We equip growers and contract sprayers, and need a folding hexacopter drone that sprays crops from its own tank.
Its operators work alone from a pickup, on small or wet plots that tractors cannot enter.

1. Volume is 2,000 a year. Aim for a build cost of 1,400 euros without batteries.
2. It carries 10 kg of liquid. Ready to fly with an empty tank it weighs at most 15 kg, because our operators' licence class ends at 25 kg.
3. It flies for ten minutes from a full tank on two of our standard packs in series. Each pack is 22.2 V, 16 Ah, 80 x 190 x 66 mm and 2 kg. Packs are changed without tools.
4. The structure takes 115 N of lift at every rotor, and a 3 g landing with a full tank.
5. One person folds and opens it without tools. Folded, it fits a space of 1,050 x 1,000 mm, 550 mm high.
6. It sprays at least 2 L/min at 3 bar, over a swath of at least 3.5 m, through ISO 8169 flat fan tips (15 mm flange, 8 mm across flats). The spray circuit holds 3.5 bar.
7. Nozzles do not drip when spraying stops. Tips are changed by hand.
8. The filling opening is at least 50 mm wide, and the level can be read from outside to the litre.
9. It stands safely on a 15° bank with a full tank.
10. It works outdoors, wet with rain and with its own spray of pesticide or liquid fertiliser.
11. The operator can cut the battery supply by hand.
12. We have laser cutting, routing, turning, milling, tube working, welding and an assembly line. Regular suppliers mould plastics and rubber, cast, forge, extrude, stamp, lay up composites, wind springs, build circuit boards and coat.

# The design

**Lifting 25 kg for ten minutes**

1. *Rotors.* At 25 kg each rotor hovers at 25 × 9.81 / 6 = 41 N. The 115 N that the structure must take is 2.8 times that. The rotors stand 702 mm from the centre, and so 702 mm from each other. Propellers of 584 mm leave 118 mm between discs. Propellers of 28 inches (711 mm) would hover on less power, but overlap at this spacing.

2. *Drive.* A propeller needs about 1 N·m at 4,000 rpm in loaded hover. A bought 6215 outrunner gives 1.4 N·m continuously and 2.7 N·m at peak, so it drives directly, without a reducer. At 6,500 rpm torque rises by (6,500/4,000)² to 2.6 N·m. The motor's two 6900 bearings carry the rotor. The shafts take 6 × 1 × 419 rad/s = 2.5 kW, for which I allow 3.1 kW from the packs. Ten minutes use 0.52 kWh of the 0.71 kWh aboard.

3. *Blades.* They swing on upright pivots, so that they fold along the arms and spin opens them. At 6,500 rpm each pulls about 0.041 kg × 0.125 m × 681² = 2.4 kN. A steel bush, held at both ends between hub and plate, takes this instead of the M5 screw's thread.

**Arms that fold into a pickup**

4. *Direction.* The hinge is 312 mm from the centre, and the rotor 390 mm beyond it. Folded downward, the 80 mm motor pod would reach 390 + 40 = 430 mm below an arm plane that is only 414 mm above the floor. The arms therefore fold sideways, 112° and all one way, to about 0.93 x 0.85 m. Detachable arms would also pack small, but leave one person with six loose arms and their plugs.

5. *Lock.* Full lift bends the joint by 115 N × 0.39 m = 45 N·m. Across the hinge's 11 mm knuckle that would be at least 4 kN at each end, too much to leave on a 6 mm pin with running play. An M45 x 1.5 sleeve instead draws two 41.8 mm faces together, where the same moment is about 1.1 kN at the rim. It holds whichever way the arm is loaded, while a lever latch pulls on one side only. It comes off the thread in seven turns. A greased O-ring keeps it from shaking loose, and a disc spring on the pin holds a folded arm by friction.

6. *Tubes and frame.* The outer arm is carbon tube, 30 mm outside and 28 mm inside. Where it leaves the hinge it sees 115 × 0.334 = 38 N·m, or 60 MPa. The inner arm is an octagonal carbon tube, 38 mm across flats, whose flats in vee clamps stop it turning. Two 2 mm carbon plates join the clamps. With legs and skids, these tubes and plates would weigh 2.2 kg in aluminium at 2.7 g/cm³; in carbon at 1.6 they weigh 1.3 kg. The cost aim spoke for aluminium, but the weight limit calls for carbon. An outer ply of glass cloth parts it from the aluminium fittings, which it would corrode in the wet. Carbon does not clinch, so the top plate's nuts are bonded in.

**Ten litres and two packs below the rotors**

7. *Where the load goes.* Packs on top of the 500 mm high body would bring it to 566 mm, over the limit. They lie instead in a bay in the tank's top. Once strap and plugs are undone, they lift over an end stop and slide out to the rear. The tank rests on four lugs clamped to the legs. Its snout brings the filler out ahead of the body.

8. *Tank.* Rotationally moulded HDPE resists the liquids, lets the level show through and forms the hollow in one piece. A blow mould costs too much to spread over 2,000 a year. Threaded necks are turned and spin-welded on.

9. *Stance.* The skids are 490 mm apart. Even with all the weight as high as the arm plane, the tipping angle is atan(245/414) = 31°. A 3 g landing puts about 200 N on each leg, 120 mm outside its socket's mouth: 24 N·m, or about 80 MPa in the 18 x 1.5 mm tube.

**Spray that follows the rotor wash and stops at once**

10. *Nozzles.* Four hang on rods under the side and front motors, where the wash carries the drops down. A boom would need its own folding joints. Four tips of 0.6 L/min give 2.4 L/min at 3 bar; the bought diaphragm pump is rated 5 L/min and 3.5 bar.

11. *Drip stop.* Each nozzle has a diaphragm held shut by a spring. Its 6 N over about 200 mm² needs 0.3 bar to open, while the 190 mm of liquid standing in the hose gives only 0.02 bar. A quarter-turn cap releases tip, gasket and strainer together.

**Current, signals and hoses**

12. Arm leads run inside the tubes with slack for folding, and the 19 mm hinge bore passes their XT60 plugs. A distribution board feeds the six arms. The battery leads lie close together and the compass sits under the canopy's crown, far from the heavy currents. Pulling the red anti-spark plug on a rear leg cuts the supply; the two plugs differ in size and gender and cannot be crossed. Spray hoses hang free below the arms. Against the wet, the board is coated once its leads are soldered, silicone fills the grommets round the leads, and the motor windings, which lie open to the cooling air, are sealed in resin.

**How it is made**

- Injection moulded: canopy, lower shell, blades, controller covers, nozzle bodies and caps. One mould with a turned core makes all three kinds of nozzle cap.
- Die-cast: motor mounts and caps, at 12,000 a year, and skid tees.
- Forged: leg sockets.
- Turned or milled from bar, tube and plate: hinge halves, sleeves, hubs.
- Laid up in carbon by a supplier, then cut or routed: arms, legs, skids, frame plates.
- Cut from extrusion or sheet: tank brackets, drop rods, battery plate, pump bracket.
- Bought: motors, controllers, pump, flow meter, packs, avionics, push-in fittings, tips, fasteners.

**Assembly and service**

1. Solder sockets and battery leads to the distribution board and coat it, with the contacts masked. Fit clamps, board and flight controller to the bottom plate.
2. Build each arm with its hinge and drive on the bench, lay it in its clamps and plug it in.
3. Fill the bottom plate's main grommet round the battery leads with silicone, from below. Fit the lower shell and leg sockets.
4. Fit one side's landing gear, set the tank on its lugs, then fit the other side.
5. Plug in the pump and meter leads and fill the other three grommets; close the top plate; add the compass, rods, nozzles and hoses.
6. Test without blades, then fit canopy, propellers and packs.

Eight screws free the canopy. A blade comes off with its hub plate, which two screws hold.

**Check against the brief**

1. Cost: not costed. The rotomoulded tank, die-cast mounts and the shared cap mould serve it; carbon in the frame works against it.
2. Weight: missed. Body and gear 4.9, tank 1.1, outer arms 3.8, sleeves 0.38, rotors 1.66, packs 4.0 and leads and hoses 0.7 make an estimated 16.5 kg. Of the 0.7, battery leads take 0.2, arm leads 0.3, hoses and signal leads 0.2. With 10 kg of liquid that is 26.5 kg, 1.5 kg over the class. Until the aircraft is lightened, the legal fill is 8.5 kg. Those 1.5 kg must come out of hinges and sleeves (1.3), motor mounts and caps (0.85), shells (0.63) and tank (1.1), 3.9 kg together. How thin their loads let them be has to be worked out.
3. Ten minutes: to be tested. At the estimated 26.5 kg the energy sum rises to about 0.56 kWh, four fifths of what is aboard; how far the packs may be drained has to be settled first. Pack change without tools: met.
4. 115 N and 3 g landing: to be tested. The tubes' 60 and 80 MPa leave out their cross holes, and the strength of their laminate is not set: their margin has to be worked out. The blade roots, the carbon tubes where clamps grip them and the stiffness of a hand-tight sleeve are the points to watch.
5. Folding without tools: met. Folded size: met, about 930 x 850 x 500 mm.
6. Flow: to be tested. The tips pass 2.4 L/min at 3 bar, but the pump's flow at that pressure is not yet known. Swath and 3.5 bar: to be tested. ISO 8169 tips: met, the caps take the 15 mm flange in a 15.3 mm seat and the 8 mm flats in an 8.2 mm slot.
7. Drips: to be tested. Tips changed by hand: met.
8. Filling: met, 60 mm mouth and ten litre marks. The estimated 10.3 litres leave little spare room.
9. Bank: met against tipping, 31°; slipping on wet ground is to be tested.
10. Wet work: missed. The body sheds spray but is not sealed: the leg openings and the canopy joint need rubber seals. Their shape has to be worked out, round the leaning leg sockets and up to the six arm grommets that break the joint. Fertiliser conducts, and a short on the 44 V distribution board could bring the aircraft down. Coat, silicone and resin guard the bare copper, but not the contacts inside the plugs. Those of the packs, the two bullet plugs and the six phase plugs in the drained motor pods lie outside the body, beyond its seals, and need sealed housings of their own.
11. Supply cut by hand: met.

**Next**

The model below has neither the last 1.5 kg of savings nor the seals of the body and the outer plugs yet; both hold up its release.

1. Work out lighter hinges, motor mounts, shells and tank, add up the cost with the carbon frame, and weigh a sample.
2. Close the body and seal the outer plugs, then test both under rain and fertiliser spray.

design.py (build123d, millimetres) builds the pieces and their assembly, and ends with product, the parts list, where each made piece names the folder of its shop programs. Its other words: bodies: what moves as one, the first standing still; joins: how the copies of a body hold; joints: a tree, each at 0 in the pose drawn; stops: copies that meet at the end of a range; springs: their two ends; cables: drawn only; order: each copy with the way it comes from, and how far; show: about six seconds of the product at work; carries: the load of its use; yearly: how many are made in a year; spec: the ratings, loads, sizes and flows of such a product; drives: what moves each axis; tools: tool points with their payload; balances: it walks, flies, swims or balances. Part 1 of 4:

FILE: design.py
"""Folding 10 litre crop-spraying hexacopter. The nose points to -y; arms 1 to 6 run anticlockwise from +x."""

import functools
import math
from collections import namedtuple

from build123d import *


# ---- Layout
ARM_Z = 414  # arm plane over the floor
ROTOR_R = 702
ARM_ANGLES = [60 * k for k in range(6)]
SPRAY_ARMS = [0, 3, 4, 5]  # side and front arms
HUB_ANGLE = 94  # from the arm to its propeller
PITCHES = {3: 0.5, 4: 0.7, 5: 0.8}  # ISO 261 coarse threads
M3_CLEAR, CROSS_HOLE = 3.4, 3.1  # the end of an M3 cross screw locates a tube by its cross hole
TAPPING_CLEAR, TAPPING_PILOT = 3.2, 2.3
RUBBER_GRIP = 0.6  # interference of what is pushed on or in

# ---- Shells: z from the arm plane
NOSE_Y, TAIL_Y = -186, 176
SIDE_FACE_R, SIDE_FACE_HALF = 156, 38
CORNER_FACE_R, CORNER_FACE_HALF = 168, 33
WAIST = (134, 56)
SHELL_WALL, SHELL_DRAFT = 2, 1.5
SHELL_COVE = 1.2  # where two walls meet in a hollow corner
SHELL_CORNER, SHELL_CREASE, RIB_ROOT = 2, 3, 0.5  # inside radii: upright corners, behind creases, roots of lip, ribs and bosses
ROOF_SCALE, ROOF_FOCUS = 0.986, (0, 0, -70)  # the roof's inside is its outside drawn in toward this point
HOOD = [(-195, 14, 76, 6), (-150, 44, 78, 39), (-100, 67, 79, 59), (-50, 81, 78, 71),  # y, ridge z, crease x, crease z
        (0, 85, 75, 74), (60, 80, 67, 69), (120, 62, 56, 53), (185, 28, 44, 22)]
CHEEK = [(-165, 28, 108, 15, 112), (-129, 48, 112, 30, 116), (-75, 66, 113, 45, 126),  # y, z at the hood, edge x, edge z, foot x
         (-20, 77, 112, 56, 132), (25, 79, 108, 59, 132)]
CHEEK_ROOT_X, CHEEK_FROM, CHEEK_DROP = 68, 72, 18
CHEEK_END = Plane(origin=(112, -18, 56), z_dir=(0.55, 0.6, 0.58))
GILL = [(-40, 68, 128, 46), (10, 68, 119, 56), (70, 62, 96, 53), (120, 48, 76, 43), (150, 30, 64, 28)]  # y, z at the middle, edge x, edge z
GILL_FRONT = 1.5  # so much further back the gill begins inside, for its front wall
SHOULDER = [(-195, 0, 0), (-129, 34, 24), (-56, 62, 31), (-36, 64, 34), (40, 63, 34), (125, 43, 29), (185, 24, 18)]  # y, z at the middle, z at the rim
BELLY = [(0, 0), (-32, 2.2), (-44, 20)]  # z, inset from the plan
BELLY_ROOM = [(13, 4.1), (-31, 4.6), (-42, 20.6)]
LIP = [(0, 2.25), (12, 2.6)]
CANOPY_SCREW_Z, CANOPY_SCREW_D = 7, 2.2
PORT_D, GROMMET_D = 46, 54
LEG_NOTCH, LEG_NOTCH_Z = [(-33, 7), (-14, 24), (8, 24), (17, 16), (45, 16)], -26  # half its outline, from the top of the leg
SHELL_BOSSES = [(0, -140), (0, 140), (-72, 44), (72, 44), (-72, -44), (72, -44)]
MAIN_GROMMET, TAIL_GROMMET, TAIL_HOLE_Y = (25, 19), (16, 12), 104  # hole and bore: battery leads; pump and signal plugs

# ---- Plate frame
PLATE_T = 2
PLATE_INSET = 9.5
CLAMP_RS = (92, 140)
CLAMP_W, CLAMP_H, CLAMP_T = 56, 46, 8
CLAMP_SCREW_Y, CAP_SCREW_Y = 24, 15
CLAMP_GAP, CLAMP_RELIEF = 1, 0.3  # between the halves; at crown and sides, so that only the slanted flats bear
WELL_R, DECK_R, DECK_SCREW_R = 70, 86, 79
DECK_SLOT = (34, 30)
PLATE_TOP = CLAMP_H / 2
PLATE_UNDER = -CLAMP_H / 2 - PLATE_T

# ---- Electronics
BOARD_R, BOARD_T = 55, 2
BOARD_POSTS = [(x, y) for x in (-28, 28) for y in (-16, 16)]
LOW_POST, HIGH_POST = 6, 12
BOARD_Z = -CLAMP_H / 2 + LOW_POST
TRAY_Z = BOARD_Z + BOARD_T + HIGH_POST
TRAY = (68, 104)
BATTERY_WIRE_D, BATTERY_WIRE_HOLE, BATTERY_POLES = 9, 7, [(0, -5.5), (0, 5.5)]  # 4 AWG: plus and minus, side by side
XT60, XT30 = (16, 15.6, 8.2), (12, 10.2, 5.2)  # length, width and height of either half
XT60_PINS, XT30_PINS = (40, 7.2, 2.7), (44, 5, 1.9)  # radius on the board, pitch, hole
SIGNAL_PLUG, SIGNAL_PLUG_OUT = (8, 8, 4.5), 4  # length, width and height; so far it stands out of its socket
ACCESSORY_ANGLES = (90, 270)  # pump, power module
CONTROLLER, CONTROLLER_Y, DAMPER_T = (40, 54, 15), 10, 3
POWER_MODULE, POWER_MODULE_Y = (40, 26, 12), -37
RECEIVER, RECEIVER_Y = (45, 28, 13), 48
GNSS_D, GNSS_H, SHELF, SHELF_POST = 50, 14, (68, 52), 35  # the compass sits under the crown, far from the heavy currents
LAMP, LAMP_AT = (24, 24, 12), (-32, 118)  # under the tail, toward the pilot

# ---- Arms: x from the centre of the body
ROOT_AF, ROOT_CORNER, ROOT_WALL = 38, 5, 1.5
ROOT_FROM, ROOT_TO = 86, 286
FORK_FROM, FORK_STEP = 258, 272
SPLIT = 312  # where fork and tongue meet
REGISTER_D, HINGE_BORE, HINGE_BORE_Y = 41.8, 19, -3.5  # the bore passes an XT60 plug
LOCK_THREAD, LOCK_PITCH, LOCK_FROM, LOCK_TO = 45, 1.5, 290, 300  # M45 x 1.5
LOCK_ALLOWANCE = 0.12  # either thread is cut so much deeper, for its coat and to run by hand
PIN_D, PIN_LENGTH, PIN_Y, PIN_GRIP, PIN_PLAY = 6, 22, 13.5, 0.01, 0.1  # tight in the fork; so free in the tongue that the faces seat
KNUCKLE_W, KNUCKLE_R, KNUCKLE_RELIEF, SLOT_W = 13, 6, 10, 12
DISC_SPRING, DISC_FITTED = (12.5, 6.2, 0.7, 1), 0.78  # DIN 2093 A: outside, bore, thickness, free height; 660 N as fitted
CHEEK_ALLOWANCE = 0.06  # for the coat on the four cheeks of fork and tongue
SLOT_DEPTH, STOP_OFFSET = 7, KNUCKLE_W / 2  # folded, a flat on the tongue lies on a slope in the fork's slot
LOCK_RING, RING_GROOVE_D, RING_GROOVE_FROM = (42, 2), 42.5, 287.4  # a greased O-ring keeps the sleeve from shaking loose
RING_BORE, RING_BORE_TO = 45.8, 290.5
TONGUE_RELIEF_Y, TONGUE_RELIEF_R = 4.5, 2
SHOULDER_X, TONGUE_TO, TONGUE_D = 324, 368, 34.8
TONGUE_SEAM_X, TONGUE_SEAM = 354, (0.7, 0.3)  # width and depth
SLEEVE_D, SLEEVE_FROM, SLEEVE_TO, SLEEVE_TRAVEL = 50, 287, 335, 42
TUBE_D, TUBE_WALL, TUBE_FROM = 30, 1, 328
FORK_BOND, TONGUE_BOND = 0.15, 0.1  # bond lines
FORK_SCREW_XS, TONGUE_SCREW_X = (265, 279), 350  # bedded in the epoxy, they pin the bonded tubes
FOLD = 112

# ---- Motor pods: from the rotor axis in the arm plane
POD_D, POD_HALF, POD_DECK = 80, 12, 3
SADDLE_FROM, SADDLE_TO, SADDLE_D = -85, -44, 36
SADDLE_SCREWS = [(x, y) for x in (-76, -56) for y in (-21, 21)]
SADDLE_EAR_D, SADDLE_EAR_H, SADDLE_GAP = 9, 9, 1
SADDLE_PIN_X = -66  # a cross screw sets the rotor upright on its tube
POD_PASSAGE_D, POD_BUSH_BORE = 20, 18  # passes an XT60 plug
POD_BUSH_D = 21.5  # under its flange: squeezed into the passage, it stays there
MOTOR_SCREW_R, COVER_SCREW_R = 25, 34
PHASE_Y, PHASE_HOLE_D, PHASE_WIRE_D, PHASE_XS = 24, 17, 2.6, (-3.2, 0, 3.2)  # the hole passes the phase plug
PHASE_PLUG_D, PHASE_PLUG_LENGTH, PHASE_PLUG_Z = 16, 14, -5  # MT60
COVER_Z, COVER_WALL, COVER_D = -22, 2, POD_D - 3
COVER_COVE, COVER_GATE_SINK = COVER_WALL / 2, 0.5  # the gate lies on a flat behind the tube clamp, 0.8 clear of it
COVER_GATE_X = COVER_GATE_SINK - COVER_D / 2
LENS_FROM, LENS_R, LENS_W, LENS_WALL, LENS_RIM, LED_X = 23, 35.3, 35, 1.5, 1.3, 29
GATE_LAND = 0.12  # a flat where the gate is trimmed
BELL_D, BELL_TOP, PROP_SEAT = 69.4, 45, 47
STATOR_D, STATOR_H, STATOR_Z, STATOR_TEETH, MAGNETS = 62, 15, 22, 24, 28
SHAFT_D, BEARING_D, BEARING_W, BEARING_ZS = 10, 22, 6, (15, 33)  # 6900 bearings

# ---- Propellers: 23 x 8.8 inch, z from the motor's seat
PROP_D, PROP_PITCH = 584, 224
PIVOT_X, HUB_SCREW_R = 22, 11
HUB_END_R, HUB_HALF, HUB_WING_H, HUB_H, HUB_SCREW_Z = 8, 14, 10, 15, 6
HUB_WINDOW, HUB_WINDOW_Z = (15, 6), 9.5
ROOT_R, ROOT_T, ROOT_COVE, HUB_PLATE_T = 9, 8, 1, 3  # the root is thick enough for glass-filled nylon
FRICTION_WASHER, WAVE_WASHER, WAVE_GAP = (16, 8.4, 1), (16, 8.4, 0.5), 0.8  # the wave washer sets the blade's friction
BUSH_SEAT_D, BUSH_PLAY, BUSH_IN_HUB, BUSH_IN_PLATE, BUSH_EDGE, EYE_D = 8, 0.03, 2, 1, 0.2, 8.2
HUB_STOP_X = PIVOT_X - ROOT_R - 0.1
BLADE_Z = HUB_WING_H + FRICTION_WASHER[2] + ROOT_T / 2
HUB_PLATE_Z = BLADE_Z + ROOT_T / 2 + FRICTION_WASHER[2] + WAVE_GAP
BUSH_Z = HUB_WING_H - BUSH_IN_HUB
BUSH_LENGTH = HUB_PLATE_Z + BUSH_IN_PLATE - BUSH_Z
HUB_SLOT, HUB_SLOT_X, PIVOT_HOLE = (10, 5), 10, 5.2
SHANK = (8.5, -8.5, 0, 4.5, 4.3)  # leading y, trailing y, share of the pitch, thickness, land at both edges
BLADE_LAND = 1
BLADE = [(-2 * ROOT_R, *SHANK), (12, *SHANK), (24, 11, -13, 0.2, 4.8, 3), (42, 13.5, -27, 0.65, 4.8, 1.2),  # x, then as for the shank
         (60, 14, -38, 1, 4.6, BLADE_LAND), (80, 14, -37.5, 1, 4.4, BLADE_LAND), (130, 12, -31, 1, 3.8, BLADE_LAND),
         (200, 9, -22, 1, 2.9, BLADE_LAND), (PROP_D / 2 - PIVOT_X, 6, -13, 1, 2, BLADE_LAND)]

# ---- Landing gear
SKID_X, SKID_D, SKID_LENGTH, SKID_WALL = 245, 20, 566, 1
CUSHION_D, CUSHION_BORE, CUSHION_LENGTH = 35, SKID_D - 1, 183
SKID_Z = CUSHION_D / 2
LEG_Y, LEG_D, LEG_WALL, LEG_LENGTH, LEG_LEAN = 68, 18, 1.5, 380, 20
REAMED_PLAY, EXTRUDED_PLAY, LEAD_IN = 0.03, 0.2, 0.5  # of the bores that take the tubes
COLLAR_D, SLIT, PINCH_HALF, PINCH_R = 24, 1.5, 6, 15.5
SOCKET_LENGTH, SOCKET_FLANGE, SOCKET_PINCH_Z, SOCKET_DRAFT = 45, 7.5, -38, 1.1
SOCKET_SCREWS = [(-6, -16), (-6, 16), (-24, 0)]
SOCKET_SAW_D, SOCKET_SAW_AT = 50, (-28, 0, -40)
TEE_D, TEE_LENGTH, TEE_H, TEE_PINCH_Z = 26, 36, 44, 37
BRACKET_Z, BRACKET_H, BRACKET_REACH = 232, 26, 49
LUG_T, LUG_ROOT, LUG_ROOT_R = 8, 14, 3  # the tank rests on the brackets' lugs
SOCKET_PIN_Z, BRACKET_PIN_Z, TEE_PIN_Y = -37, 14, 12  # cross screws
HOLDER_Z, HOLDER_LENGTH, HOLDER_BAND, HOLDER_REACH = 309, 32, 12, 35
BULLET_D, BULLET_X, BULLET_ZS = 12, -22, (24, 8)  # red, black
BULLET_PLAY, BULLET_SCREW_X = 0.1, -31  # both bores are slit, and one screw shuts them round the sockets' housings
PLUS_CONTACT, MINUS_CONTACT = 10, 8  # of unlike size and gender: they mate neither crosswise nor with each other

# ---- Tank: z from the floor
TANK_WALL, TANK_EDGE, TANK_RIM, TANK_COVE = 3, 9, 6, 4
TANK = [(132, 100, -120, 160, 25, 38), (172, 135, -160, 198, 39, 68),  # z, half width, front y, rear y, front and rear corner cuts
        (205, 160, -166, 204, 52, 83), (268, 140, -135, 176, 46, 77)]
TANK_BOTTOM, TANK_BELT = TANK[0][0], TANK[2][0]
SNOUT = [(160, 44, -165, -90, 20, 15), (TANK_BELT, 58, -280, -90, 32, 15), (265, 50, -276, -110, 28, 15)]
BAY = [(247, 92, -104, 220, 8, 8), (275, 102, -113, 230, 12, 8)]
RECESS, RECESS_FROM, TANK_SCREW_X = (80, 30), 108, 122  # from below, for the brackets' lugs and their screws
TANK_SEAT_Z = BRACKET_Z + LUG_T
LEG_FLUTE_R = 19  # round each leg
TICK_X, TICK_W, TICK_DEPTH, TICK_ZS = -76, (12, 20), 0.4, (152.5, 166.5, 178, 189, 198.5, 208, 217.5, 227.5, 237.5, 254.5)  # 1 to 10 litres
FILLER_Y, FILLER_TOP = -227, 290
FILLER_THREAD, FILLER_MOUTH = 70, 60
CAP_D, CAP_H = 97, 22
OUTLET_Y, OUTLET_THREAD, OUTLET_MOUTH, OUTLET_END = -70, 44, 22, 110
NECK_PITCH, NECK_RELIEF, NECK_FLANGE, NECK_FLANGE_T = 2, 4, 4, 2.5
GASKET_T, GASKET_SQUEEZED, CAP_WALL = 2, 1.6, 2.5
OUTLET_CAP_H, OUTLET_RIB_R = 20, OUTLET_THREAD / 2 + 2.4
PORT_THREAD, PORT_PITCH, PORT_PILOT, PORT_H = 13.16, 1.337, 11.8, 9  # G1/4
BATTERY_SCREWS = [(x, y) for x in (-75, 75) for y in (-93, 113)]
TANK_SCREW_HOLE = 6.2  # under washers and over the inserts' flanges, for the scatter of the tank
BATTERY_PLATE, BATTERY_PLATE_T, BATTERY_PLATE_Z = (176, 222), 1.5, BAY[0][0]
END_STOP_W, END_STOP_H, END_STOP_PLAY = 120, 16, 2
BATTERY_PAD, END_PAD = (60, 170, 1.5), (110, 12, 1.5)  # under the packs; on the end stops
PACK, PACK_X, PACK_Y = (80, 190, 66), 41, 10
BATTERY_PLATE_TOP = BATTERY_PLATE_Z + BATTERY_PLATE_T
PACK_SPOTS, PACK_Z = [(-PACK_X, PACK_Y), (PACK_X, PACK_Y)], BATTERY_PLATE_TOP + BATTERY_PAD[2]
PACK_PLUG, PACK_POLE_PITCH, PACK_LEAD = (26, 32, 16), 14, 12  # QS10: length, width and height of either half
STRAP_W, STRAP_T, STRAP_Y, STRAP_CHANNEL = 25, 1.5, 20, (168, 28, 2)

# ---- Pump and plumbing
PUMP_BRACKET_T = 4
PUMP_BRACKET_Z = TANK_BOTTOM - PUMP_BRACKET_T
PUMP_BRACKET_SCREWS = [(x, y) for x in (-50, 50) for y in (20, 115)]
PUMP_Z, PUMP_FROM, PUMP_PORT_Y, PUMP_PORT_X = 98, 10, 105, 42
PUMP_SCREWS = [(x, y) for x in (-31, 31) for y in (50, 82)]
METER_AT, METER_HALF, METER_SCREW_X = (82, 22, 106), 30, 17
FOOT_T = 4.5
HOSE_D, HOSE_TEE_REACH, HOSE_GRIP = 8, 22, 16
COLLAR_H, COLLAR_SLEEVE = 2, 4  # release collars of the push-in fittings
MAIN_TEE_AT, SIDE_TEE_AT = (-55, -28, 106), (146, -48, 367)

# ---- Drop rods and nozzles: z from the arm plane, then from the valve's axis
ROD_D, ROD_WALL, ROD_TOP, ROD_LENGTH = 16, 1, -25, 171
ROD_SLOT_W, ROD_SLOT_Z = 7, -81
ROD_HOLDER_D, ROD_HOLDER_END, ROD_FLANGE_D, ROD_FLANGE_SCREW_X = 21, -71.5, 37, 14.5  # its end lets the feed pipe rise 5 at most
ROD_SCREW_Z, ROD_BORE = -33, ROD_D + 0.03
ROD_SCREW_SEAT, ROD_SCREW_HOLE = 13, 3  # the screws are threaded in plastic bosses, and their ends pin the rod
PIPE_D, PIPE_WALL, PIPE_KNEE_Z, PIPE_BEND, PIPE_BEND_R, PIPE_STUB = 6, 1, -86, 45, 15, 42
PIPE_LEAD_IN, PIPE_LEAD_ANGLE, PIPE_TIP_R, PIPE_BLEND_R = 1.8, 16, 0.2, 2  # for the greased O-ring, to ISO 3601-2
PIPE_CHAMFER = 0.3  # for the seal of the push-in union
UNION_FROM, UNION_LENGTH = 29, 31
VALVE_Z = -217
NOZZLE_TOP, NOZZLE_SEAT, PIPE_SEAT, NOZZLE_END = 36, 21, 10, -27.1  # the pipe's full diameter reaches over 6 past its O-ring
NOZZLE_SCREW_Z = 28
PIPE_RING, GLAND_D, GLAND_DEPTH, GLAND_WASHER = (PIPE_D, 1.5), 8.4, 2.1, (15.8, 6.4, 1)  # the rod holds the washer on the O-ring
GLAND_Z = NOZZLE_SEAT - GLAND_WASHER[2]
VALVE_THREAD, VALVE_PITCH, VALVE_FACE, VALVE_LIFT = 24, 1.5, -23, 1.5
SPIGOT_D, BAYONET_D, BAYONET_ARC, BAYONET_Z, BAYONET_H, BAYONET_TURN = 19, 24, 36, -21.5, 3, 90  # two quarter-turn lugs
DIAPHRAGM_D, DIAPHRAGM_T = 22.2, 1
SPRING_D, SPRING_WIRE, SPRING_FITTED, SPRING_FREE, SPRING_X = 8, 0.8, 13, 17, VALVE_FACE - 3.5
TIP_GASKET, TIP_FLANGE_D, TIP_FLANGE_T, TIP_D, TIP_FLATS = (19.7, 9, 4), 15, 2, 10, 8  # ISO 8169 spray tip
TIP_GASKET_SQUEEZED = 3.5  # 50 Shore A, and thick enough to be the bayonet's spring
STRAINER_FLANGE_T = 1  # sunk in the body, so that the gasket seals on the rim round it


# ---- Helpers
Bore = namedtuple("Bore", "at way d depth thread", defaults=[0])  # thread: how deep it is tapped; d is then the thread's size
UP, DOWN = (0, 0, 1), (0, 0, -1)
ON_FLOOR = (Align.CENTER, Align.CENTER, Align.MIN)
HANGING = (Align.CENTER, Align.CENTER, Align.MAX)
CUT = Mode.SUBTRACT


def tan(angle):
    return math.tan(math.radians(angle))


def polar(angle, along, across=0):
    c, s = math.cos(math.radians(angle)), math.sin(math.radians(angle))
    return along * c - across * s, along * s + across * c


def diagonals(radius):
    return [polar(45 + 90 * k, radius) for k in range(4)]


def both_sides(half):
    """A closed outline from its half on +x."""
    return [*half, *[(-x, y) for x, y in reversed(half) if x]]


def inset(points, by):
    """An anticlockwise outline with every side moved inward."""
    corners = [Vector(*p) for p in points]
    normals = [Vector(UP).cross(b - a).normalized() for a, b in zip(corners, corners[1:] + corners[:1])]
    moved = [p + (m + n) * (by / (1 + m.dot(n))) for p, m, n in zip(corners, normals[-1:] + normals, normals)]
    return [(p.X, p.Y) for p in moved]


def even_rows(rows, count):
    """Rows at even steps: a loft through uneven ones bulges."""
    for k in range(count + 1):
        x = rows[0][0] + (rows[-1][0] - rows[0][0]) * k / count
        a, b = next(pair for pair in zip(rows, rows[1:]) if x <= pair[1][0])
        yield [u + (v - u) * (x - a[0]) / (b[0] - a[0]) for u, v in zip(a, b)]


def figure(points, plane=Plane.XY, radius=0):
    with BuildSketch(plane, mode=Mode.PRIVATE) as sketch:
        Polygon(*points, align=None)
        if radius:
            fillet(sketch.vertices(), radius)
    return sketch.sketch


def round_z(profile, mode=Mode.ADD):
    """Revolves (diameter, z) points."""
    revolve(figure([(d / 2, z) for d, z in profile], Plane.XZ), Axis.Z, mode=mode)


def round_x(profile, mode=Mode.ADD):
    """Revolves (diameter, x) points."""
    revolve(figure([(x, -d / 2) for d, x in profile]), Axis.X, mode=mode)


def sector(profile, start, arc, mode=Mode.ADD):
    """Revolves (diameter, z) points through a part of the circle."""
    revolve(figure([(d / 2, z) for d, z in profile], Plane.XZ.rotated((0, 0, start))), Axis.Z, arc, mode=mode)


def bar(d, start, end, draft=0, mode=Mode.ADD):
    """A round boss or hole that narrows by its draft toward the end."""
    way = Vector(end) - Vector(start)
    with Locations(Plane(start, z_dir=way)):
        if draft:
            Cone(d / 2, d / 2 - way.length * tan(draft), way.length, align=ON_FLOOR, mode=mode)
        else:
            Cylinder(d / 2, way.length, align=ON_FLOOR, mode=mode)


def block(low, high, mode=Mode.ADD):
    with Locations(low):
        Box(*(Vector(high) - Vector(low)), align=Align.MIN, mode=mode)


def seat(bore):
    """Where a screw's head bears at the mouth of a hole."""
    return Plane(bore.at, z_dir=-Vector(bore.way)).location


@functools.cache
def drilled_room(d, depth, thread):
    pilot = d - PITCHES[d] if thread else d
    tapped = [(d, -thread), (pilot, -thread)] if thread else []
    with BuildPart() as part:
        round_z([(0, 1), (d, 1), *tapped, (pilot, -depth), (0, -depth - 0.3 * pilot)])
    return part.part


def drill(bores):
    for size in dict.fromkeys(bore[2:] for bore in bores):
        with Locations(*[seat(bore) for bore in bores if bore[2:] == size]):
            add(drilled_room(*size), mode=CUT)


def tube(outside, inside, length):
    with BuildPart() as part:
        with BuildSketch():
            Circle(outside / 2)
            if inside:
                Circle(inside / 2, mode=CUT)
        extrude(amount=length)
    return part.part


def leg_x(z):
    return SKID_X - (z - SKID_Z) * tan(LEG_LEAN)


def on_legs(z):
    """Left front, left rear, right rear and right front leg, at that height."""
    return [Rot(0, 0, turn) * Pos(leg_x(z), y, z) * Rot(0, -LEG_LEAN, 0) for turn in (0, 180) for y in (-LEG_Y, LEG_Y)]


# ---- Canopy and lower shell
PLAN = both_sides([(0, NOSE_Y), polar(-60, CORNER_FACE_R, -CORNER_FACE_HALF), polar(-60, CORNER_FACE_R, CORNER_FACE_HALF),
                   (WAIST[0], -WAIST[1]), (SIDE_FACE_R, -SIDE_FACE_HALF), (SIDE_FACE_R, SIDE_FACE_HALF), WAIST,
                   polar(60, CORNER_FACE_R, -CORNER_FACE_HALF), polar(60, CORNER_FACE_R, CORNER_FACE_HALF), (0, TAIL_Y)])
PORT_RS = [CORNER_FACE_R if angle % 180 else SIDE_FACE_R for angle in ARM_ANGLES]
PORTS = [Plane(polar(angle, r), x_dir=polar(angle, 0, 1), z_dir=polar(angle, 1)) for angle, r in zip(ARM_ANGLES, PORT_RS)]
LEAD_HOLES = [((0, 0), MAIN_GROMMET[0]), ((0, TAIL_HOLE_Y), TAIL_GROMMET[0])]
LIP_GAP = both_sides([(PORT_D / 2, 0), (PORT_D / 2 + 2, 14)])


def screw_seat(start, end, share):
    """A plane on the canopy's wall, between two corners of the plan, facing out."""
    a, b = Vector(*PLAN[start]), Vector(*PLAN[end])
    out = (b - a).cross(Vector(UP)).normalized() * (1 if end > start else -1)
    at = a + (b - a) * share - out * (CANOPY_SCREW_Z * tan(SHELL_DRAFT)) + Vector(0, 0, CANOPY_SCREW_Z)
    return Plane(at, z_dir=out + Vector(0, 0, tan(SHELL_DRAFT)))


CANOPY_SEATS = [screw_seat(side * a, side * b, 0.6) for side in (1, -1) for a, b in ((0, 1), (2, 3), (7, 6), (9, 8))]
CANOPY_BORES = [Bore(s.origin, -s.z_dir, CANOPY_SCREW_D + 0.4, 4) for s in CANOPY_SEATS]
LIP_BORES = [Bore(s.origin - s.z_dir * LIP[0][1], -s.z_dir, CANOPY_SCREW_D - 0.5, 8) for s in CANOPY_SEATS]


def plan_solid(levels, radius=0):
    """A solid through insets of the plan; the radius rounds its upright corners."""
    with BuildPart() as part:
        loft([figure(inset(PLAN, by), Plane.XY.offset(z)) for z, by in levels], ruled=True)
        if radius:
            fillet(part.edges().filter_by(Plane.XY, reverse=True), radius)
    return part.part


def hood_section(y, ridge, x, z, smooth=False):
    crown = (ridge + z) / 2 + 0.15 * (ridge - z)
    top = [(-x, z), (-x / 2, crown), (0, ridge), (x / 2, crown), (x, z)]
    with BuildSketch(Plane.XZ.offset(-y), mode=Mode.PRIVATE) as sketch:
        with BuildLine():
            if smooth:
                Spline(*top)
            else:
                ThreePointArc(*top[:3])
                ThreePointArc(*top[2:])
            Polyline((x, z), (x + 16, z - 20), (x + 20, -30), (-x - 20, -30), (-x - 16, z - 20), (-x, z))
        make_face()
    return sketch.sketch


def shoulder_section(y, top, rim):
    return figure(both_sides([(160, -25), (160, rim), (0, top)]), Plane.XZ.offset(-y))


def gill_section(y, top, x, z, radius=0):
    return figure(both_sides([(x + 18, -15), (x + 14, z - 18), (x, z), (50, top)]), Plane.XZ.offset(-y), radius)


def cheek(radius=0):
    with BuildPart() as part:
        loft([figure([(CHEEK_ROOT_X, -20), (foot + 6, -20), (foot, z - CHEEK_DROP), (x, z), (CHEEK_ROOT_X, top - 3)], Plane.XZ.offset(-y))
              for y, top, x, z, foot in CHEEK])
        split(bisect_by=CHEEK_END, keep=Keep.BOTTOM)
        split(bisect_by=Plane.YZ.offset(CHEEK_FROM))
        if radius:
            fillet(part.edges().sort_by_distance(CHEEK_END.origin)[:3], radius)
    return part.part


def canopy_walls(wall=0, radius=0):
    return plan_solid([(z, wall + z * tan(SHELL_DRAFT)) for z in (-wall, 100)], radius)


def hollow_corners(solid):
    """The edges at which two faces meet in a notch."""
    seen, found = {}, []
    for face in solid.faces():
        for edge in face.edges():
            normal = face.normal_at(edge @ 0.5)
            if seen.setdefault(edge, normal).cross(normal).dot(edge % 0.5) > 0.2:
                found.append(edge)
    return found


@functools.cache
def canopy_form():
    """Four tiers like plate armour: the ridged hood, a cheek and a gill on each side, and the shoulders."""
    side, walls = cheek(), canopy_walls()
    with BuildPart() as part:
        loft([shoulder_section(*row) for row in SHOULDER], ruled=True)
        loft([gill_section(*row) for row in GILL], ruled=True)
        loft([hood_section(*row) for row in HOOD])
        add(side)
        mirror(side, Plane.YZ)
        add(walls, mode=Mode.INTERSECT)
        fillet(hollow_corners(part.part), SHELL_COVE)
    return part.part


@functools.cache
def canopy_room():
    """The same tiers from inside, rounded behind every crease, with a lead-in for the lower shell's lip"""
    side, walls = cheek(SHELL_CREASE), canopy_walls(SHELL_WALL, SHELL_CORNER)
    mouth = plan_solid([(z, SHELL_WALL - LEAD_IN + z) for z in (-LEAD_IN, 3 * LEAD_IN)], SHELL_CORNER)
    with BuildPart() as hood:
        loft([hood_section(*row, smooth=True) for row in HOOD])
        fillet(hood.edges().sort_by(Axis.Z)[-2:], SHELL_CREASE)
    with BuildPart() as gill:
        loft([gill_section(*row, SHELL_CREASE) for row in GILL], ruled=True)
        split(bisect_by=Plane.ZX.offset(GILL[0][0] + GILL_FRONT))
        fillet(gill.faces().sort_by(Axis.Y)[0].edges(), SHELL_COVE)
    with BuildPart() as part:
        loft([shoulder_section(*row) for row in even_rows(SHOULDER, 60)])
        add(hood.part)
        fillet([edge for edge in part.edges(Select.NEW) if edge.center().Z > 20], SHELL_CREASE)
        add(side)
        mirror(side, Plane.YZ)
        add(gill.part)
        scale(by=ROOF_SCALE, about=ROOF_FOCUS)
        add(walls, mode=Mode.INTERSECT)
        fillet(part.edges(Select.NEW), SHELL_COVE)
        add(mouth)
    return part.part


def arm_ports():
    with Locations(*PORTS):
        Cylinder(PORT_D / 2, 20, mode=CUT)


def make_canopy():
    outside, room = canopy_form(), canopy_room()
    with BuildPart() as part:
        add(outside)
        add(room, mode=CUT)
        arm_ports()
        drill(CANOPY_BORES)
    return part.part


def leg_notches():
    with BuildPart() as part:
        outline = [*[(u, -v) for u, v in LEG_NOTCH], *reversed(LEG_NOTCH)]
        for side in (1, -1):
            for y in (-LEG_Y, LEG_Y):
                top = Plane((side * LEG_TOP_X, y, LEG_NOTCH_Z), x_dir=(side, 0, 0), z_dir=UP)
                loft([figure(outline, top), figure(inset(outline, -1.2), top.offset(-24))])
    return part.part


def lower_shell_form():
    floor = BELLY_ROOM[-1][0]
    with BuildPart() as room:
        add(plan_solid(BELLY_ROOM))
        fillet(room.edges() - room.edges().group_by(Axis.Z)[-1], SHELL_CREASE)
        ribs = [wall.origin - wall.z_dir * 5.2 for wall in CANOPY_SEATS]  # one behind each canopy screw
        with Locations(*[(rib.X, rib.Y, floor) for rib in ribs]):
            Cone(2.8, 2.3, BELLY_ROOM[0][0] - floor, align=ON_FLOOR, mode=CUT)
        fillet([edge for edge in room.edges(Select.NEW) if edge.center().Z < 0], RIB_ROOT)
    with BuildPart() as part:
        add(plan_solid(BELLY))
        fillet(hollow_corners(part.part), SHELL_COVE)
        add(plan_solid(LIP, SHELL_CORNER))
        fillet(hollow_corners(part.part), RIB_ROOT)
        add(room.part, mode=CUT)
        arm_ports()
        extrude([figure(LIP_GAP, port).face() for port in PORTS], 10, both=True, mode=CUT)
        add(leg_notches(), mode=CUT)
        with Locations(*[(x, y, PLATE_UNDER) for x, y in SHELL_BOSSES]):
            Cone(3.5, 3.2, PLATE_UNDER - floor, align=HANGING)
            fillet(part.edges(Select.LAST).group_by(Axis.Z)[0], RIB_ROOT)
            Cone(TAPPING_PILOT / 2 - 0.12, TAPPING_PILOT / 2 + 0.05, PLATE_UNDER - floor, align=HANGING, mode=CUT)
        for at, d in LEAD_HOLES:
            with Locations(at):
                Hole(d / 2)
    return part.part


def make_lower_shell():
    with BuildPart() as part:
        add(lower_shell_form())
        drill(LIP_BORES)
    return part.part


def octagon(across_flats, corner, plane=Plane.XY):
    return figure([polar(45 * k, across_flats / 2, across_flats / 2 * tan(22.5)) for k in range(8)], plane, corner)


def make_arm_grommet():
    with BuildPart() as part:
        round_z([(0, -7), (GROMMET_D - 3, -7), (GROMMET_D - 3, -5), (PORT_D + RUBBER_GRIP, -5), (PORT_D + RUBBER_GRIP, 0), (GROMMET_D, 0),
                 (GROMMET_D, 1.5), (GROMMET_D - 3, 3.5), (PORT_D - 2, 4.5), (0, 4.5)])
        extrude(octagon(ROOT_AF - RUBBER_GRIP, ROOT_CORNER), 10, both=True, mode=CUT)
    return part.part


CLAMP_SCREWS, CAP_SCREWS = [[polar(angle, r, side * y) for angle in ARM_ANGLES for r in CLAMP_RS for side in (1, -1)] for y in (CLAMP_SCREW_Y, CAP_SCREW_Y)]
ROOT_PINS = [polar(angle, CLAMP_RS[0]) for angle in ARM_ANGLES]
DECK_SCREWS = [polar(angle + 30, DECK_SCREW_R) for angle in ARM_ANGLES]
LEG_TOP_X = leg_x(ARM_Z + PLATE_UNDER)
LEG_SCREWS = [(side * (LEG_TOP_X + u), side * y + v) for side in (1, -1) for y in (-LEG_Y, LEG_Y) for u, v in SOCKET_SCREWS]


def dodecagon(apothem):
    return figure([polar(30 * k, apothem, apothem * tan(15)) for k in range(12)], radius=5)


def make_bottom_plate():
    with BuildPart() as part:
        with BuildSketch():
            add(figure(inset(PLAN, PLATE_INSET), radius=5))
            with Locations(*CLAMP_SCREWS, *ROOT_PINS, *LEG_SCREWS, *BOARD_POSTS, *SHELL_BOSSES):
                Circle(M3_CLEAR / 2, mode=CUT)
            for at, d in LEAD_HOLES:
                with Locations(at):
                    Circle(d / 2, mode=CUT)
        extrude(amount=PLATE_T)
    return part.part


def make_top_plate():
    tip, notch = SIDE_FACE_R - PLATE_INSET, 119
    rim = [polar(angle, r, y) for angle in ARM_ANGLES for r, y in ((notch, -46), (tip, -31), (tip, 31), (notch, 46))]
    with BuildPart() as part:
        with BuildSketch():
            add(figure(rim, radius=5))
            add(dodecagon(WELL_R), mode=CUT)
            with Locations(*CAP_SCREWS):
                Circle(M3_CLEAR / 2, mode=CUT)
            with Locations(*CLAMP_SCREWS):
                Circle(6.5 / 2, mode=CUT)  # heads of the pinch screws
            with Locations(*DECK_SCREWS):
                Circle(4.2 / 2, mode=CUT)  # M3 press nut
        extrude(amount=PLATE_T)
    return part.part


def make_cover_deck():
    with BuildPart() as part:
        with BuildSketch():
            add(dodecagon(DECK_R))
            with Locations((0, CONTROLLER_Y)):
                RectangleRounded(*DECK_SLOT, 5, mode=CUT)
            with Locations(*DECK_SCREWS, *BOARD_POSTS):
                Circle(M3_CLEAR / 2, mode=CUT)
        extrude(amount=PLATE_T)
    return part.part


def plate_on_posts(size, corner):
    with BuildPart() as part:
        with BuildSketch():
            RectangleRounded(*size, corner)
            with Locations(*BOARD_POSTS):
                Circle(M3_CLEAR / 2, mode=CUT)
        extrude(amount=PLATE_T)
    return part.part


def make_avionics_tray():
    return plate_on_posts(TRAY, 12)


def make_compass_shelf():
    return plate_on_posts(SHELF, 8)


def make_distribution_board():
    with BuildPart() as part:
        with BuildSketch():
            add(dodecagon(BOARD_R))
            with Locations(*BOARD_POSTS):
                Circle(3.2 / 2, mode=CUT)
            with Locations(*BATTERY_POLES):
                Circle(BATTERY_WIRE_HOLE / 2, mode=CUT)
            for angles, (r, pitch, d) in ((ARM_ANGLES, XT60_PINS), (ACCESSORY_ANGLES, XT30_PINS)):
                with Locations(*[polar(angle, r, side * pitch / 2) for angle in angles for side in (1, -1)]):
                    Circle(d / 2, mode=CUT)
        extrude(amount=BOARD_T)
    return part.part


CLAMP_BORES = [*[Bore((x, -CLAMP_H / 2, 0), (0, 1, 0), 3, 9, 7) for x in (CLAMP_SCREW_Y, -CLAMP_SCREW_Y)],
               *[Bore((x, -CLAMP_GAP / 2, 0), (0, -1, 0), 3, 10, 8) for x in (CLAMP_SCREW_Y, -CLAMP_SCREW_Y)],
               Bore((0, -CLAMP_H / 2, 0), (0, 1, 0), 3, 7, 5.5)]
ROOT_CAP_BORES = [*[Bore((x, -CLAMP_H / 2, 0), (0, 1, 0), M3_CLEAR, CLAMP_H / 2 + 1) for x in (CLAMP_SCREW_Y, -CLAMP_SCREW_Y)],
                  *[Bore((x, -CLAMP_H / 2, 0), (0, 1, 0), 3, 8.5, 7) for x in (CAP_SCREW_Y, -CAP_SCREW_Y)]]


def root_clamp_outline():
    """Either half is a vee: its flanks centre the arm and lead the screws' pull round the crown without bending it."""
    side, face = ROOT_AF / 2 + CLAMP_RELIEF, -CLAMP_GAP / 2
    knee = ROOT_AF / math.sqrt(2) - side
    with BuildSketch(mode=Mode.PRIVATE) as sketch:
        Polygon(*both_sides([(CLAMP_W / 2, -CLAMP_H / 2), (CLAMP_W / 2, face), (side, face), (side, -knee), (knee, -side)]), align=None)
        fillet(sketch.vertices().filter_by_position(Axis.Y, -side, -knee), ROOT_CORNER)
        fillet([corner for corner in sketch.vertices() if not -side - 1 < corner.Y < face - 1], 1)
    return sketch.sketch


def clamp_half(bores):
    with BuildPart() as part:
        extrude(root_clamp_outline(), CLAMP_T / 2, both=True)
        drill(bores)
    return part.part


def make_root_clamp():
    return clamp_half(CLAMP_BORES)


def make_root_cap():
    return clamp_half(ROOT_CAP_BORES)


# ---- Arms and folding joints
INNER_ARM_BORES = [*[Bore((x - ROOT_FROM, 0, s * ROOT_AF / 2), (0, 0, -s), M3_CLEAR, 3) for x in FORK_SCREW_XS for s in (1, -1)],
                   Bore((CLAMP_RS[0] - ROOT_FROM, 0, -ROOT_AF / 2), UP, M3_CLEAR, 3)]
FORK_BORES = [Bore((x - SPLIT, 0, s * 23.5), (0, 0, -s), 3, 8, 6) for x in FORK_SCREW_XS for s in (1, -1)]
TONGUE_BORES = [Bore((TONGUE_SCREW_X - SPLIT, 0, s * TONGUE_D / 2), (0, 0, -s), 3, 7, 5) for s in (1, -1)]
OUTER_ARM_BORES = [*[Bore((TONGUE_SCREW_X - TUBE_FROM, 0, s * TUBE_D / 2), (0, 0, -s), CROSS_HOLE, 3) for s in (1, -1)],
                   Bore((ROTOR_R + SADDLE_PIN_X - TUBE_FROM, 0, -TUBE_D / 2), UP, CROSS_HOLE, 3)]
TUBE_ENDS = (0.5, ROTOR_R + SADDLE_TO - TUBE_FROM - 0.5)  # clear of both floors: the cross screws place the tube
PIN_SPOT_D, PIN_SPOT_Z = 10, PIN_LENGTH / 2
TONGUE_CHEEKS = (-SLOT_W / 2, SLOT_W / 2 - DISC_FITTED - CHEEK_ALLOWANCE)  # the disc spring presses the lower one on the fork, and so holds a folded arm
FORK_COLLAR = [(43.4, FORK_FROM), (45.4, FORK_FROM + 1), (45.4, FORK_STEP), (46.6, FORK_STEP + 0.6), (46.6, ROOT_TO)]
FORK_GROOVE = [(LOCK_THREAD, ROOT_TO), (LOCK_THREAD, RING_GROOVE_FROM), (RING_GROOVE_D, RING_GROOVE_FROM), (RING_GROOVE_D, LOCK_FROM),
               (LOCK_THREAD, LOCK_FROM)]
FORK_NOSE = [(LOCK_THREAD, LOCK_TO - 1), (LOCK_THREAD - 2, LOCK_TO), (REGISTER_D, LOCK_TO)]
FORK_AF, FORK_ROOM_D, FORK_FLOOR = ROOT_AF + 2 * FORK_BOND, 32, SPLIT - 12
FORK_MOUTH = [(FORK_AF + 3, FORK_FROM), (FORK_AF - 0.4, FORK_FROM + 1.7), (FORK_AF - 0.4, ROOT_TO), (FORK_ROOM_D, ROOT_TO)]
TONGUE_OUTSIDE = [(REGISTER_D, SHOULDER_X - 0.5), (REGISTER_D - 1, SHOULDER_X), (TONGUE_D, SHOULDER_X), (TONGUE_D, TONGUE_TO - 3),
                  (TUBE_D + 1.3, TONGUE_TO)]  # its tapered end lifts a sleeve that hangs on the tube
TONGUE_SEAT = [(TUBE_D + 0.8, TONGUE_TO), (TUBE_D + 2 * TONGUE_BOND, TONGUE_TO - 0.8), (TUBE_D + 2 * TONGUE_BOND, TUBE_FROM)]
SLEEVE_OUTSIDE = [(SLEEVE_D - 2, SLEEVE_FROM), (SLEEVE_D, SLEEVE_FROM + 1), (SLEEVE_D, SHOULDER_X - 2), (SLEEVE_D - 2, SHOULDER_X + 2),
                  (41, SHOULDER_X + 6), (41, SLEEVE_TO - 0.5), (40, SLEEVE_TO)]
SLEEVE_MOUTH = [(LOCK_THREAD, RING_BORE_TO), (RING_BORE, RING_BORE_TO - 0.4), (RING_BORE, SLEEVE_FROM + 0.8), (RING_BORE + 0.9, SLEEVE_FROM)]
SLEEVE_BORE, SLEEVE_LIP, SLEEVE_LEAD_IN, SLEEVE_RELIEF = 42, 35, 1.2, (45.4, LOCK_TO, LOCK_TO + 3)


def from_split(profile):
    return [(d, x - SPLIT) for d, x in profile]


def make_inner_arm():
    with BuildPart() as part:
        extrude(octagon(ROOT_AF, ROOT_CORNER, Plane.YZ), ROOT_TO - ROOT_FROM)
        extrude(octagon(ROOT_AF - 2 * ROOT_WALL, ROOT_CORNER - ROOT_WALL, Plane.YZ), ROOT_TO - ROOT_FROM, mode=CUT)
        drill(INNER_ARM_BORES)
    return part.part


def make_outer_arm():
    start, end = [(x, 0, 0) for x in TUBE_ENDS]
    with BuildPart() as part:
        bar(TUBE_D, start, end)
        bar(TUBE_D - 2 * TUBE_WALL, start, end, mode=CUT)
        drill(OUTER_ARM_BORES)
    return part.part


def knuckle(low, high):
    """The round about the hinge pin, as far as it lies within the register."""
    with BuildPart() as part:
        with BuildSketch(Plane.XY.offset(low)), Locations((0, PIN_Y)):
            RectangleRounded(KNUCKLE_W, KNUCKLE_W, KNUCKLE_R)
        extrude(amount=high - low)
        bar(REGISTER_D, (-10, 0, 0), (10, 0, 0), mode=Mode.INTERSECT)
    return part.part


def hinge_bores(pin_hole):
    bar(HINGE_BORE, (-20, HINGE_BORE_Y, 0), (20, HINGE_BORE_Y, 0), mode=CUT)
    bar(pin_hole, (0, PIN_Y, -25), (0, PIN_Y, 25), mode=CUT)


def fork_socket(plane=Plane.XY):
    return octagon(FORK_AF, ROOT_CORNER + FORK_BOND, plane)


def make_hinge_fork():
    with BuildPart() as part:
        round_x(from_split([*FORK_COLLAR, *FORK_GROOVE, *FORK_NOSE, (REGISTER_D, SPLIT), (0, SPLIT), (0, FORK_FLOOR), (FORK_ROOM_D, FORK_FLOOR),
                            *reversed(FORK_MOUTH)]))
        extrude(fork_socket(Plane.YZ.offset(FORK_FROM - SPLIT)), ROOT_TO - FORK_FROM, mode=CUT)
        add(knuckle(-25, 25))
        block((-SLOT_DEPTH, 0, -SLOT_W / 2), (10, 25, SLOT_W / 2), CUT)
        with Locations(Pos(0, PIN_Y) * Rot(0, 0, FOLD)):
            Box(20, STOP_OFFSET, SLOT_W, align=(Align.MIN, Align.MIN, Align.CENTER), mode=CUT)
        bar(PIN_SPOT_D, (0, PIN_Y, PIN_SPOT_Z), (0, PIN_Y, 25), mode=CUT)
        hinge_bores(PIN_D - PIN_GRIP)
        drill(FORK_BORES)
    return part.part

def make_hinge_tongue():
    (low, high), (seam_w, seam_depth) = TONGUE_CHEEKS, TONGUE_SEAM
    with BuildPart() as part:
        round_x(from_split([(0, SPLIT), (REGISTER_D, SPLIT), *TONGUE_OUTSIDE, *TONGUE_SEAT, (0, TUBE_FROM)]))
        with Locations(Plane.YZ.offset(TONGUE_SEAM_X - SPLIT)):
            add(tube(REGISTER_D, TONGUE_D - 2 * seam_depth, seam_w), mode=CUT)
        add(knuckle(low, high))
        with BuildSketch(Plane.YZ.offset(KNUCKLE_RELIEF)):  # room for the fork's lugs
            with Locations((TONGUE_RELIEF_Y + 10, low - 10), (TONGUE_RELIEF_Y + 10, high + 10)):
                RectangleRounded(20, 20, TONGUE_RELIEF_R)
        extrude(amount=-2 * KNUCKLE_RELIEF, mode=CUT)
        block((-10, PIN_Y + STOP_OFFSET, -25), (20, 25, 25), CUT)
        hinge_bores(PIN_D + PIN_PLAY)
        drill(TONGUE_BORES)
    return part.part


def make_lock_sleeve():
    """Hard anodised and greased, to run on fork and tongue. The fine knurl of its barrel is not drawn"""
    relief, start, end = SLEEVE_RELIEF
    with BuildPart() as part:
        round_x(from_split([*SLEEVE_OUTSIDE, (SLEEVE_LIP, SLEEVE_TO), (SLEEVE_LIP, SHOULDER_X + SLEEVE_LEAD_IN),
                            (SLEEVE_LIP + 2 * SLEEVE_LEAD_IN, SHOULDER_X), (SLEEVE_BORE, SHOULDER_X), (SLEEVE_BORE, end + 0.7),
                            (SLEEVE_BORE + 1.4, end), (relief, end), (relief, start), (LOCK_THREAD, start), *SLEEVE_MOUTH]))
    return part.part


# ---- Motor pods
SADDLE_PIN = Bore((SADDLE_PIN_X, 0, -SADDLE_D / 2), UP, 3, 7, 5)
MOUNT_BORES = [SADDLE_PIN, *[Bore((x, y, 0), DOWN, 3, SADDLE_EAR_H + 3, SADDLE_EAR_H + 1.5) for x, y in SADDLE_SCREWS],
               *[Bore((x, y, -POD_HALF), UP, 3, 9, 7) for x, y in diagonals(COVER_SCREW_R)],
               *[Bore((x, y, POD_HALF), DOWN, M3_CLEAR, POD_DECK + 1) for x, y in diagonals(MOTOR_SCREW_R)]]
POD_ROOM = [(0, -POD_HALF), (POD_D - 5.5, -POD_HALF), (POD_D - 7, POD_HALF - POD_DECK - 1), (POD_D - 9, POD_HALF - POD_DECK),
            (0, POD_HALF - POD_DECK)]
SADDLE_BANDS = sorted({x for x, _ in SADDLE_SCREWS})


def saddle(end):
    """The tube clamp's barrel with a band at each pair of screws; its end faces lean for draft."""
    bands = [(SADDLE_D + rise, x + run) for x in SADDLE_BANDS for rise, run in ((0, -6), (2, -5), (2, 5), (0, 6))]
    with BuildPart() as part:
        round_x([(0, SADDLE_FROM - 1.5), (SADDLE_D, SADDLE_FROM + 0.3), *bands, (SADDLE_D, end - 0.3), (0, end + 1.5)])
    return part.part


def saddle_ears(z, height):
    with BuildSketch(Plane.XY.offset(z), mode=Mode.PRIVATE) as ears:
        with Locations(*[(x, 0) for x in SADDLE_BANDS]):
            SlotCenterToCenter(2 * SADDLE_SCREWS[1][1], SADDLE_EAR_D, rotation=90)
    extrude(ears.sketch, height, taper=2)


def motor_mount_casting():
    with BuildPart() as boss:  # for a screw of the cover
        with BuildSketch(Plane.XY.offset(POD_HALF - 2)):
            Circle(3.5)
            Rectangle(4.4, 7, align=(Align.MIN, Align.CENTER))
        extrude(amount=2 - 2 * POD_HALF, taper=1.2)
    with BuildPart() as trough:  # the room of the tube and the cap
        bar(TUBE_D, (-100, 0, 0), (0, 0, 0))
        block((-100, -30, 0), (0, 30, 20))
        split(bisect_by=Plane((SADDLE_TO, 0, -TUBE_D / 2), z_dir=(-1, 0, tan(2))))
    with BuildPart() as part:
        add(saddle(-34))
        saddle_ears(0, -SADDLE_EAR_H)
        add(trough.part, mode=CUT)
        round_z([(0, -20), (POD_D - 1.6, -20), (POD_D - 3.6, 0), (POD_D - 2.6, 20), (0, 20)], CUT)
        round_z([(0, -POD_HALF), (POD_D - 2, -POD_HALF), (POD_D - 0.7, 1 - POD_HALF), (POD_D, 0), (POD_D - 0.7, POD_HALF - 1),
                 (POD_D - 2.7, POD_HALF), (0, POD_HALF)])
        split(bisect_by=Plane.YZ.offset(POD_D / 2 - GATE_LAND), keep=Keep.BOTTOM)
        round_z(POD_ROOM, CUT)
        with PolarLocations(COVER_SCREW_R, 4, start_angle=45):
            add(boss.part)
        bar(POD_PASSAGE_D + 0.6, (SADDLE_TO, 0, 0), (-34, 0, 0), draft=2, mode=CUT)
        bar(PHASE_HOLE_D, (0, PHASE_Y, POD_HALF), (0, PHASE_Y, 0), draft=3, mode=CUT)
    return part.part


def make_motor_mount():
    with BuildPart() as part:
        add(motor_mount_casting())
        drill(MOUNT_BORES)
    return part.part


def make_mount_cap():
    with BuildPart() as part:
        add(saddle(SADDLE_TO - 0.5))
        split(bisect_by=Plane.XY.offset(SADDLE_GAP))
        saddle_ears(SADDLE_GAP, SADDLE_EAR_H)
        split(bisect_by=Plane.XZ.offset(GATE_LAND - SADDLE_SCREWS[1][1] - SADDLE_EAR_D / 2))
        bar(TUBE_D, (-100, 0, 0), (0, 0, 0), mode=CUT)
        for x, y in SADDLE_SCREWS:
            bar(M3_CLEAR + 0.5, (x, y, SADDLE_GAP), (x, y, SADDLE_GAP + SADDLE_EAR_H), draft=1.6, mode=CUT)
    return part.part


ROD_FLANGE_SCREWS = [(-ROD_FLANGE_SCREW_X, 0), (ROD_FLANGE_SCREW_X, 0)]


def cover_bowl(wall=0):
    """The cover's flanged bowl as a solid, or with a wall the room inside it; notched for the screws and cut back for the lens."""
    floor, top, under = COVER_Z + wall, -POD_HALF, -POD_HALF - COVER_WALL
    low, high = COVER_Z - COVER_WALL, 0 if wall else under
    step = [(LENS_FROM - 0.5 - wall + (z - top) * tan(2), z) for z in (high, low)]
    with BuildPart() as notch:
        with BuildSketch(Plane.XY.offset(COVER_Z)):
            SlotCenterPoint((5, 0), (0, 0), 9 + 2 * wall)
        extrude(amount=high - COVER_Z, taper=2)
        fillet(notch.edges().group_by(Axis.Z)[-1], COVER_COVE)
    with BuildPart() as part:
        round_z([(0, floor), (66 - wall, floor), (72 - 2 * wall, floor + 3 - wall / 2), (75 - 2 * wall, top), (0, top)])
        if not wall:
            round_z([(0, under), (COVER_D - 0.1, under), (COVER_D, top), (0, top)])
            fillet(hollow_corners(part.part), COVER_COVE)
        extrude(figure([*step, (POD_D, low), (POD_D, high)], Plane.XZ, COVER_COVE), POD_D, both=True, mode=CUT)
        with PolarLocations(COVER_SCREW_R, 4, start_angle=45):
            add(notch.part, mode=CUT)
    return part.part


def lens_outline(z, grow=0):
    with BuildSketch(Plane.XY.offset(z), mode=Mode.PRIVATE) as sketch:
        Circle(LENS_R + grow)
        with Locations((LENS_FROM - grow, 0)):
            Rectangle(LENS_R, LENS_W + 2 * grow, align=(Align.MIN, Align.CENTER), mode=Mode.INTERSECT)
        fillet([corner for corner in sketch.vertices() if abs(corner.Y) > 1], 3 + grow)
    return sketch.sketch


def make_controller_cover():
    with BuildPart() as room:
        add(cover_bowl(COVER_WALL))
        fillet(room.edges() - room.edges().group_by(Axis.Z)[-1], COVER_COVE)
    with BuildPart() as part:
        add(cover_bowl())
        add(room.part, mode=CUT)
        split(bisect_by=Plane.YZ.offset(COVER_GATE_X))
        extrude(lens_outline(-POD_HALF, 0.15), -COVER_WALL - COVER_COVE, mode=CUT)
        for x, y in ROD_FLANGE_SCREWS:  # bosses for the rod holder
            bar(6.5, (x, y, COVER_Z + 1), (x, y, COVER_Z + 9), draft=1.5)
            fillet(part.edges(Select.NEW), RIB_ROOT)
            bar(TAPPING_PILOT, (x, y, COVER_Z), (x, y, COVER_Z + 7.5), mode=CUT)
        with Locations(*diagonals(COVER_SCREW_R)):
            Hole(M3_CLEAR / 2)
        with Locations((0, ROD_FLANGE_D / 2 + 5)):  # drain
            Hole(2.5 / 2)
    return part.part


def lens_cup(wall=0):
    with BuildPart() as part:
        loft([lens_outline(COVER_Z - 0.5 + wall, -0.5 - wall), lens_outline(LENS_WALL - POD_HALF, -wall)])
        fillet(part.edges().group_by(Axis.Z)[0], 2 - wall)
    return part.part


def make_lamp_lens():
    """It hangs by its rim in the cover's window, bedded in sealant."""
    outside, room = lens_cup(), lens_cup(LENS_WALL)
    with BuildPart() as part:
        extrude(lens_outline(-POD_HALF, LENS_RIM), LENS_WALL)
        add(outside)
        add(room, mode=CUT)
    return part.part


# ---- Propellers: each screw clamps hub, steel bush and plate together, and the blade swings on the bush, which is held at both ends
PIVOT_SPOTS = [(-PIVOT_X, 0), (PIVOT_X, 0)]


def hub_outline():
    with BuildSketch(mode=Mode.PRIVATE) as sketch:
        SlotCenterToCenter(2 * PIVOT_X, 2 * HUB_END_R)
        RectangleRounded(2 * HUB_STOP_X, 2 * HUB_HALF, 1.5)
        fillet([corner for corner in sketch.vertices() if abs(corner.X) < PIVOT_X - 1 and abs(corner.Y) < HUB_END_R + 1], 4.4)
    return sketch.sketch


def make_propeller_hub():
    with BuildPart() as part:
        extrude(hub_outline(), HUB_H)
        block((HUB_STOP_X, -20, HUB_WING_H), (40, 20, HUB_H), CUT)
        block((-40, -20, HUB_WING_H), (-HUB_STOP_X, 20, HUB_H), CUT)
        Hole(SHAFT_D / 2)
        with Locations(*[(x, y, HUB_WING_H) for x, y in PIVOT_SPOTS]):
            CounterBoreHole(5 / 2, BUSH_SEAT_D / 2, BUSH_IN_HUB)  # M5
        with Locations(*[(x, y, HUB_H) for x, y in diagonals(HUB_SCREW_R)]):
            CounterBoreHole(M3_CLEAR / 2, 6 / 2, HUB_H - HUB_SCREW_Z)
        with BuildSketch(Plane.XZ), Locations((0, HUB_WINDOW_Z)):
            SlotOverall(*HUB_WINDOW)
        extrude(amount=HUB_HALF, both=True, mode=CUT)
    return part.part


def hub_plate_outline():
    with BuildSketch(mode=Mode.PRIVATE) as sketch:
        SlotCenterToCenter(2 * PIVOT_X, 2 * HUB_END_R)
        with GridLocations(2 * HUB_SLOT_X, 0, 2, 1):
            SlotOverall(*HUB_SLOT, mode=CUT)
    return sketch.sketch


def make_hub_plate():
    with BuildPart() as part:
        extrude(hub_plate_outline(), HUB_PLATE_T)
        with Locations(*PIVOT_SPOTS):
            Cylinder(BUSH_SEAT_D / 2, BUSH_IN_PLATE, align=ON_FLOOR, mode=CUT)
        with Locations((0, 0), *PIVOT_SPOTS):
            Hole(PIVOT_HOLE / 2)
    return part.part


def make_pivot_bush():
    with BuildPart() as part:
        Cylinder((BUSH_SEAT_D - BUSH_PLAY) / 2, BUSH_LENGTH, align=ON_FLOOR)
        chamfer(part.edges().filter_by(GeomType.CIRCLE), BUSH_EDGE)
        Hole(PIVOT_HOLE / 2)
    return part.part


def blade_slope(x, share):
    return share * PROP_PITCH / (2 * math.pi * (x + PIVOT_X))


def blade_rows(count=36):
    return even_rows(BLADE, count)


def blade_section(x, lead, trail, share, thickness, land):
    """An aerofoil that is symmetric at the root and nearly flat underneath where it has its full pitch."""
    slope, body, above = blade_slope(x, share), thickness - land, 0.5 + 0.45 * share
    foil = [(lead + (trail - lead) * chord, full) for chord, full in ((0, 0), (0.1, 0.65), (0.33, 1), (0.7, 0.62), (1, 0))]
    upper = [(y, y * slope + land / 2 + full * body * above) for y, full in foil]
    lower = [(y, y * slope - land / 2 - full * body * (1 - above)) for y, full in foil]
    with BuildSketch(Plane.YZ.offset(x), mode=Mode.PRIVATE) as sketch:
        with BuildLine():
            Spline(*upper)
            Line(upper[-1], lower[-1])
            Spline(*reversed(lower))
            Line(lower[0], upper[0])
        make_face()
    return sketch.sketch


@functools.cache
def make_propeller_blade_ccw():
    with BuildPart() as part:
        loft([blade_section(*row) for row in blade_rows()])  # the shank runs into the aerofoil without a notch
        split(bisect_by=Plane.YZ)
        Cylinder(ROOT_R, ROOT_T)
        fillet(part.edges(Select.NEW), ROOT_COVE)
        Hole(EYE_D / 2)
    return part.part


def make_propeller_blade_cw():
    with BuildPart() as part:
        mirror(make_propeller_blade_ccw(), Plane.XZ)
    return part.part


# ---- Landing gear: z runs up the leg and x outward
LEVEL = Plane.XY.rotated((0, LEG_LEAN, 0))  # what is level in the aircraft


def pinch(at, way):
    """A screw across a slit: clear in the first lug, tapped in the second."""
    at, way = Vector(at), Vector(way)
    return [Bore(at - way * PINCH_HALF, way, M3_CLEAR, PINCH_HALF - 0.3), Bore(at + way * (SLIT / 2), way, 3, PINCH_HALF + 2, PINCH_HALF + 0.5)]


def leg_pin(z):
    return Bore((0, COLLAR_D / 2, z), (0, -1, 0), 3, 7, 5)


def up_the_leg(z):
    """From the leg's foot, which stands on the skid, to that height."""
    return (z - SKID_Z) / math.cos(math.radians(LEG_LEAN)) - SKID_D / 2


SOCKET_PIN, BRACKET_PIN, TEE_PIN = leg_pin(SOCKET_PIN_Z), leg_pin(BRACKET_PIN_Z), Bore((0, TEE_PIN_Y, -TEE_D / 2), UP, 3, 7, 5)
SOCKET_BORES = [*pinch((-PINCH_R, 0, SOCKET_PINCH_Z), (0, 1, 0)), SOCKET_PIN,
                *[Bore(LEVEL.from_local_coords(p), -LEVEL.z_dir, 3, 10, 8.5) for p in SOCKET_SCREWS]]
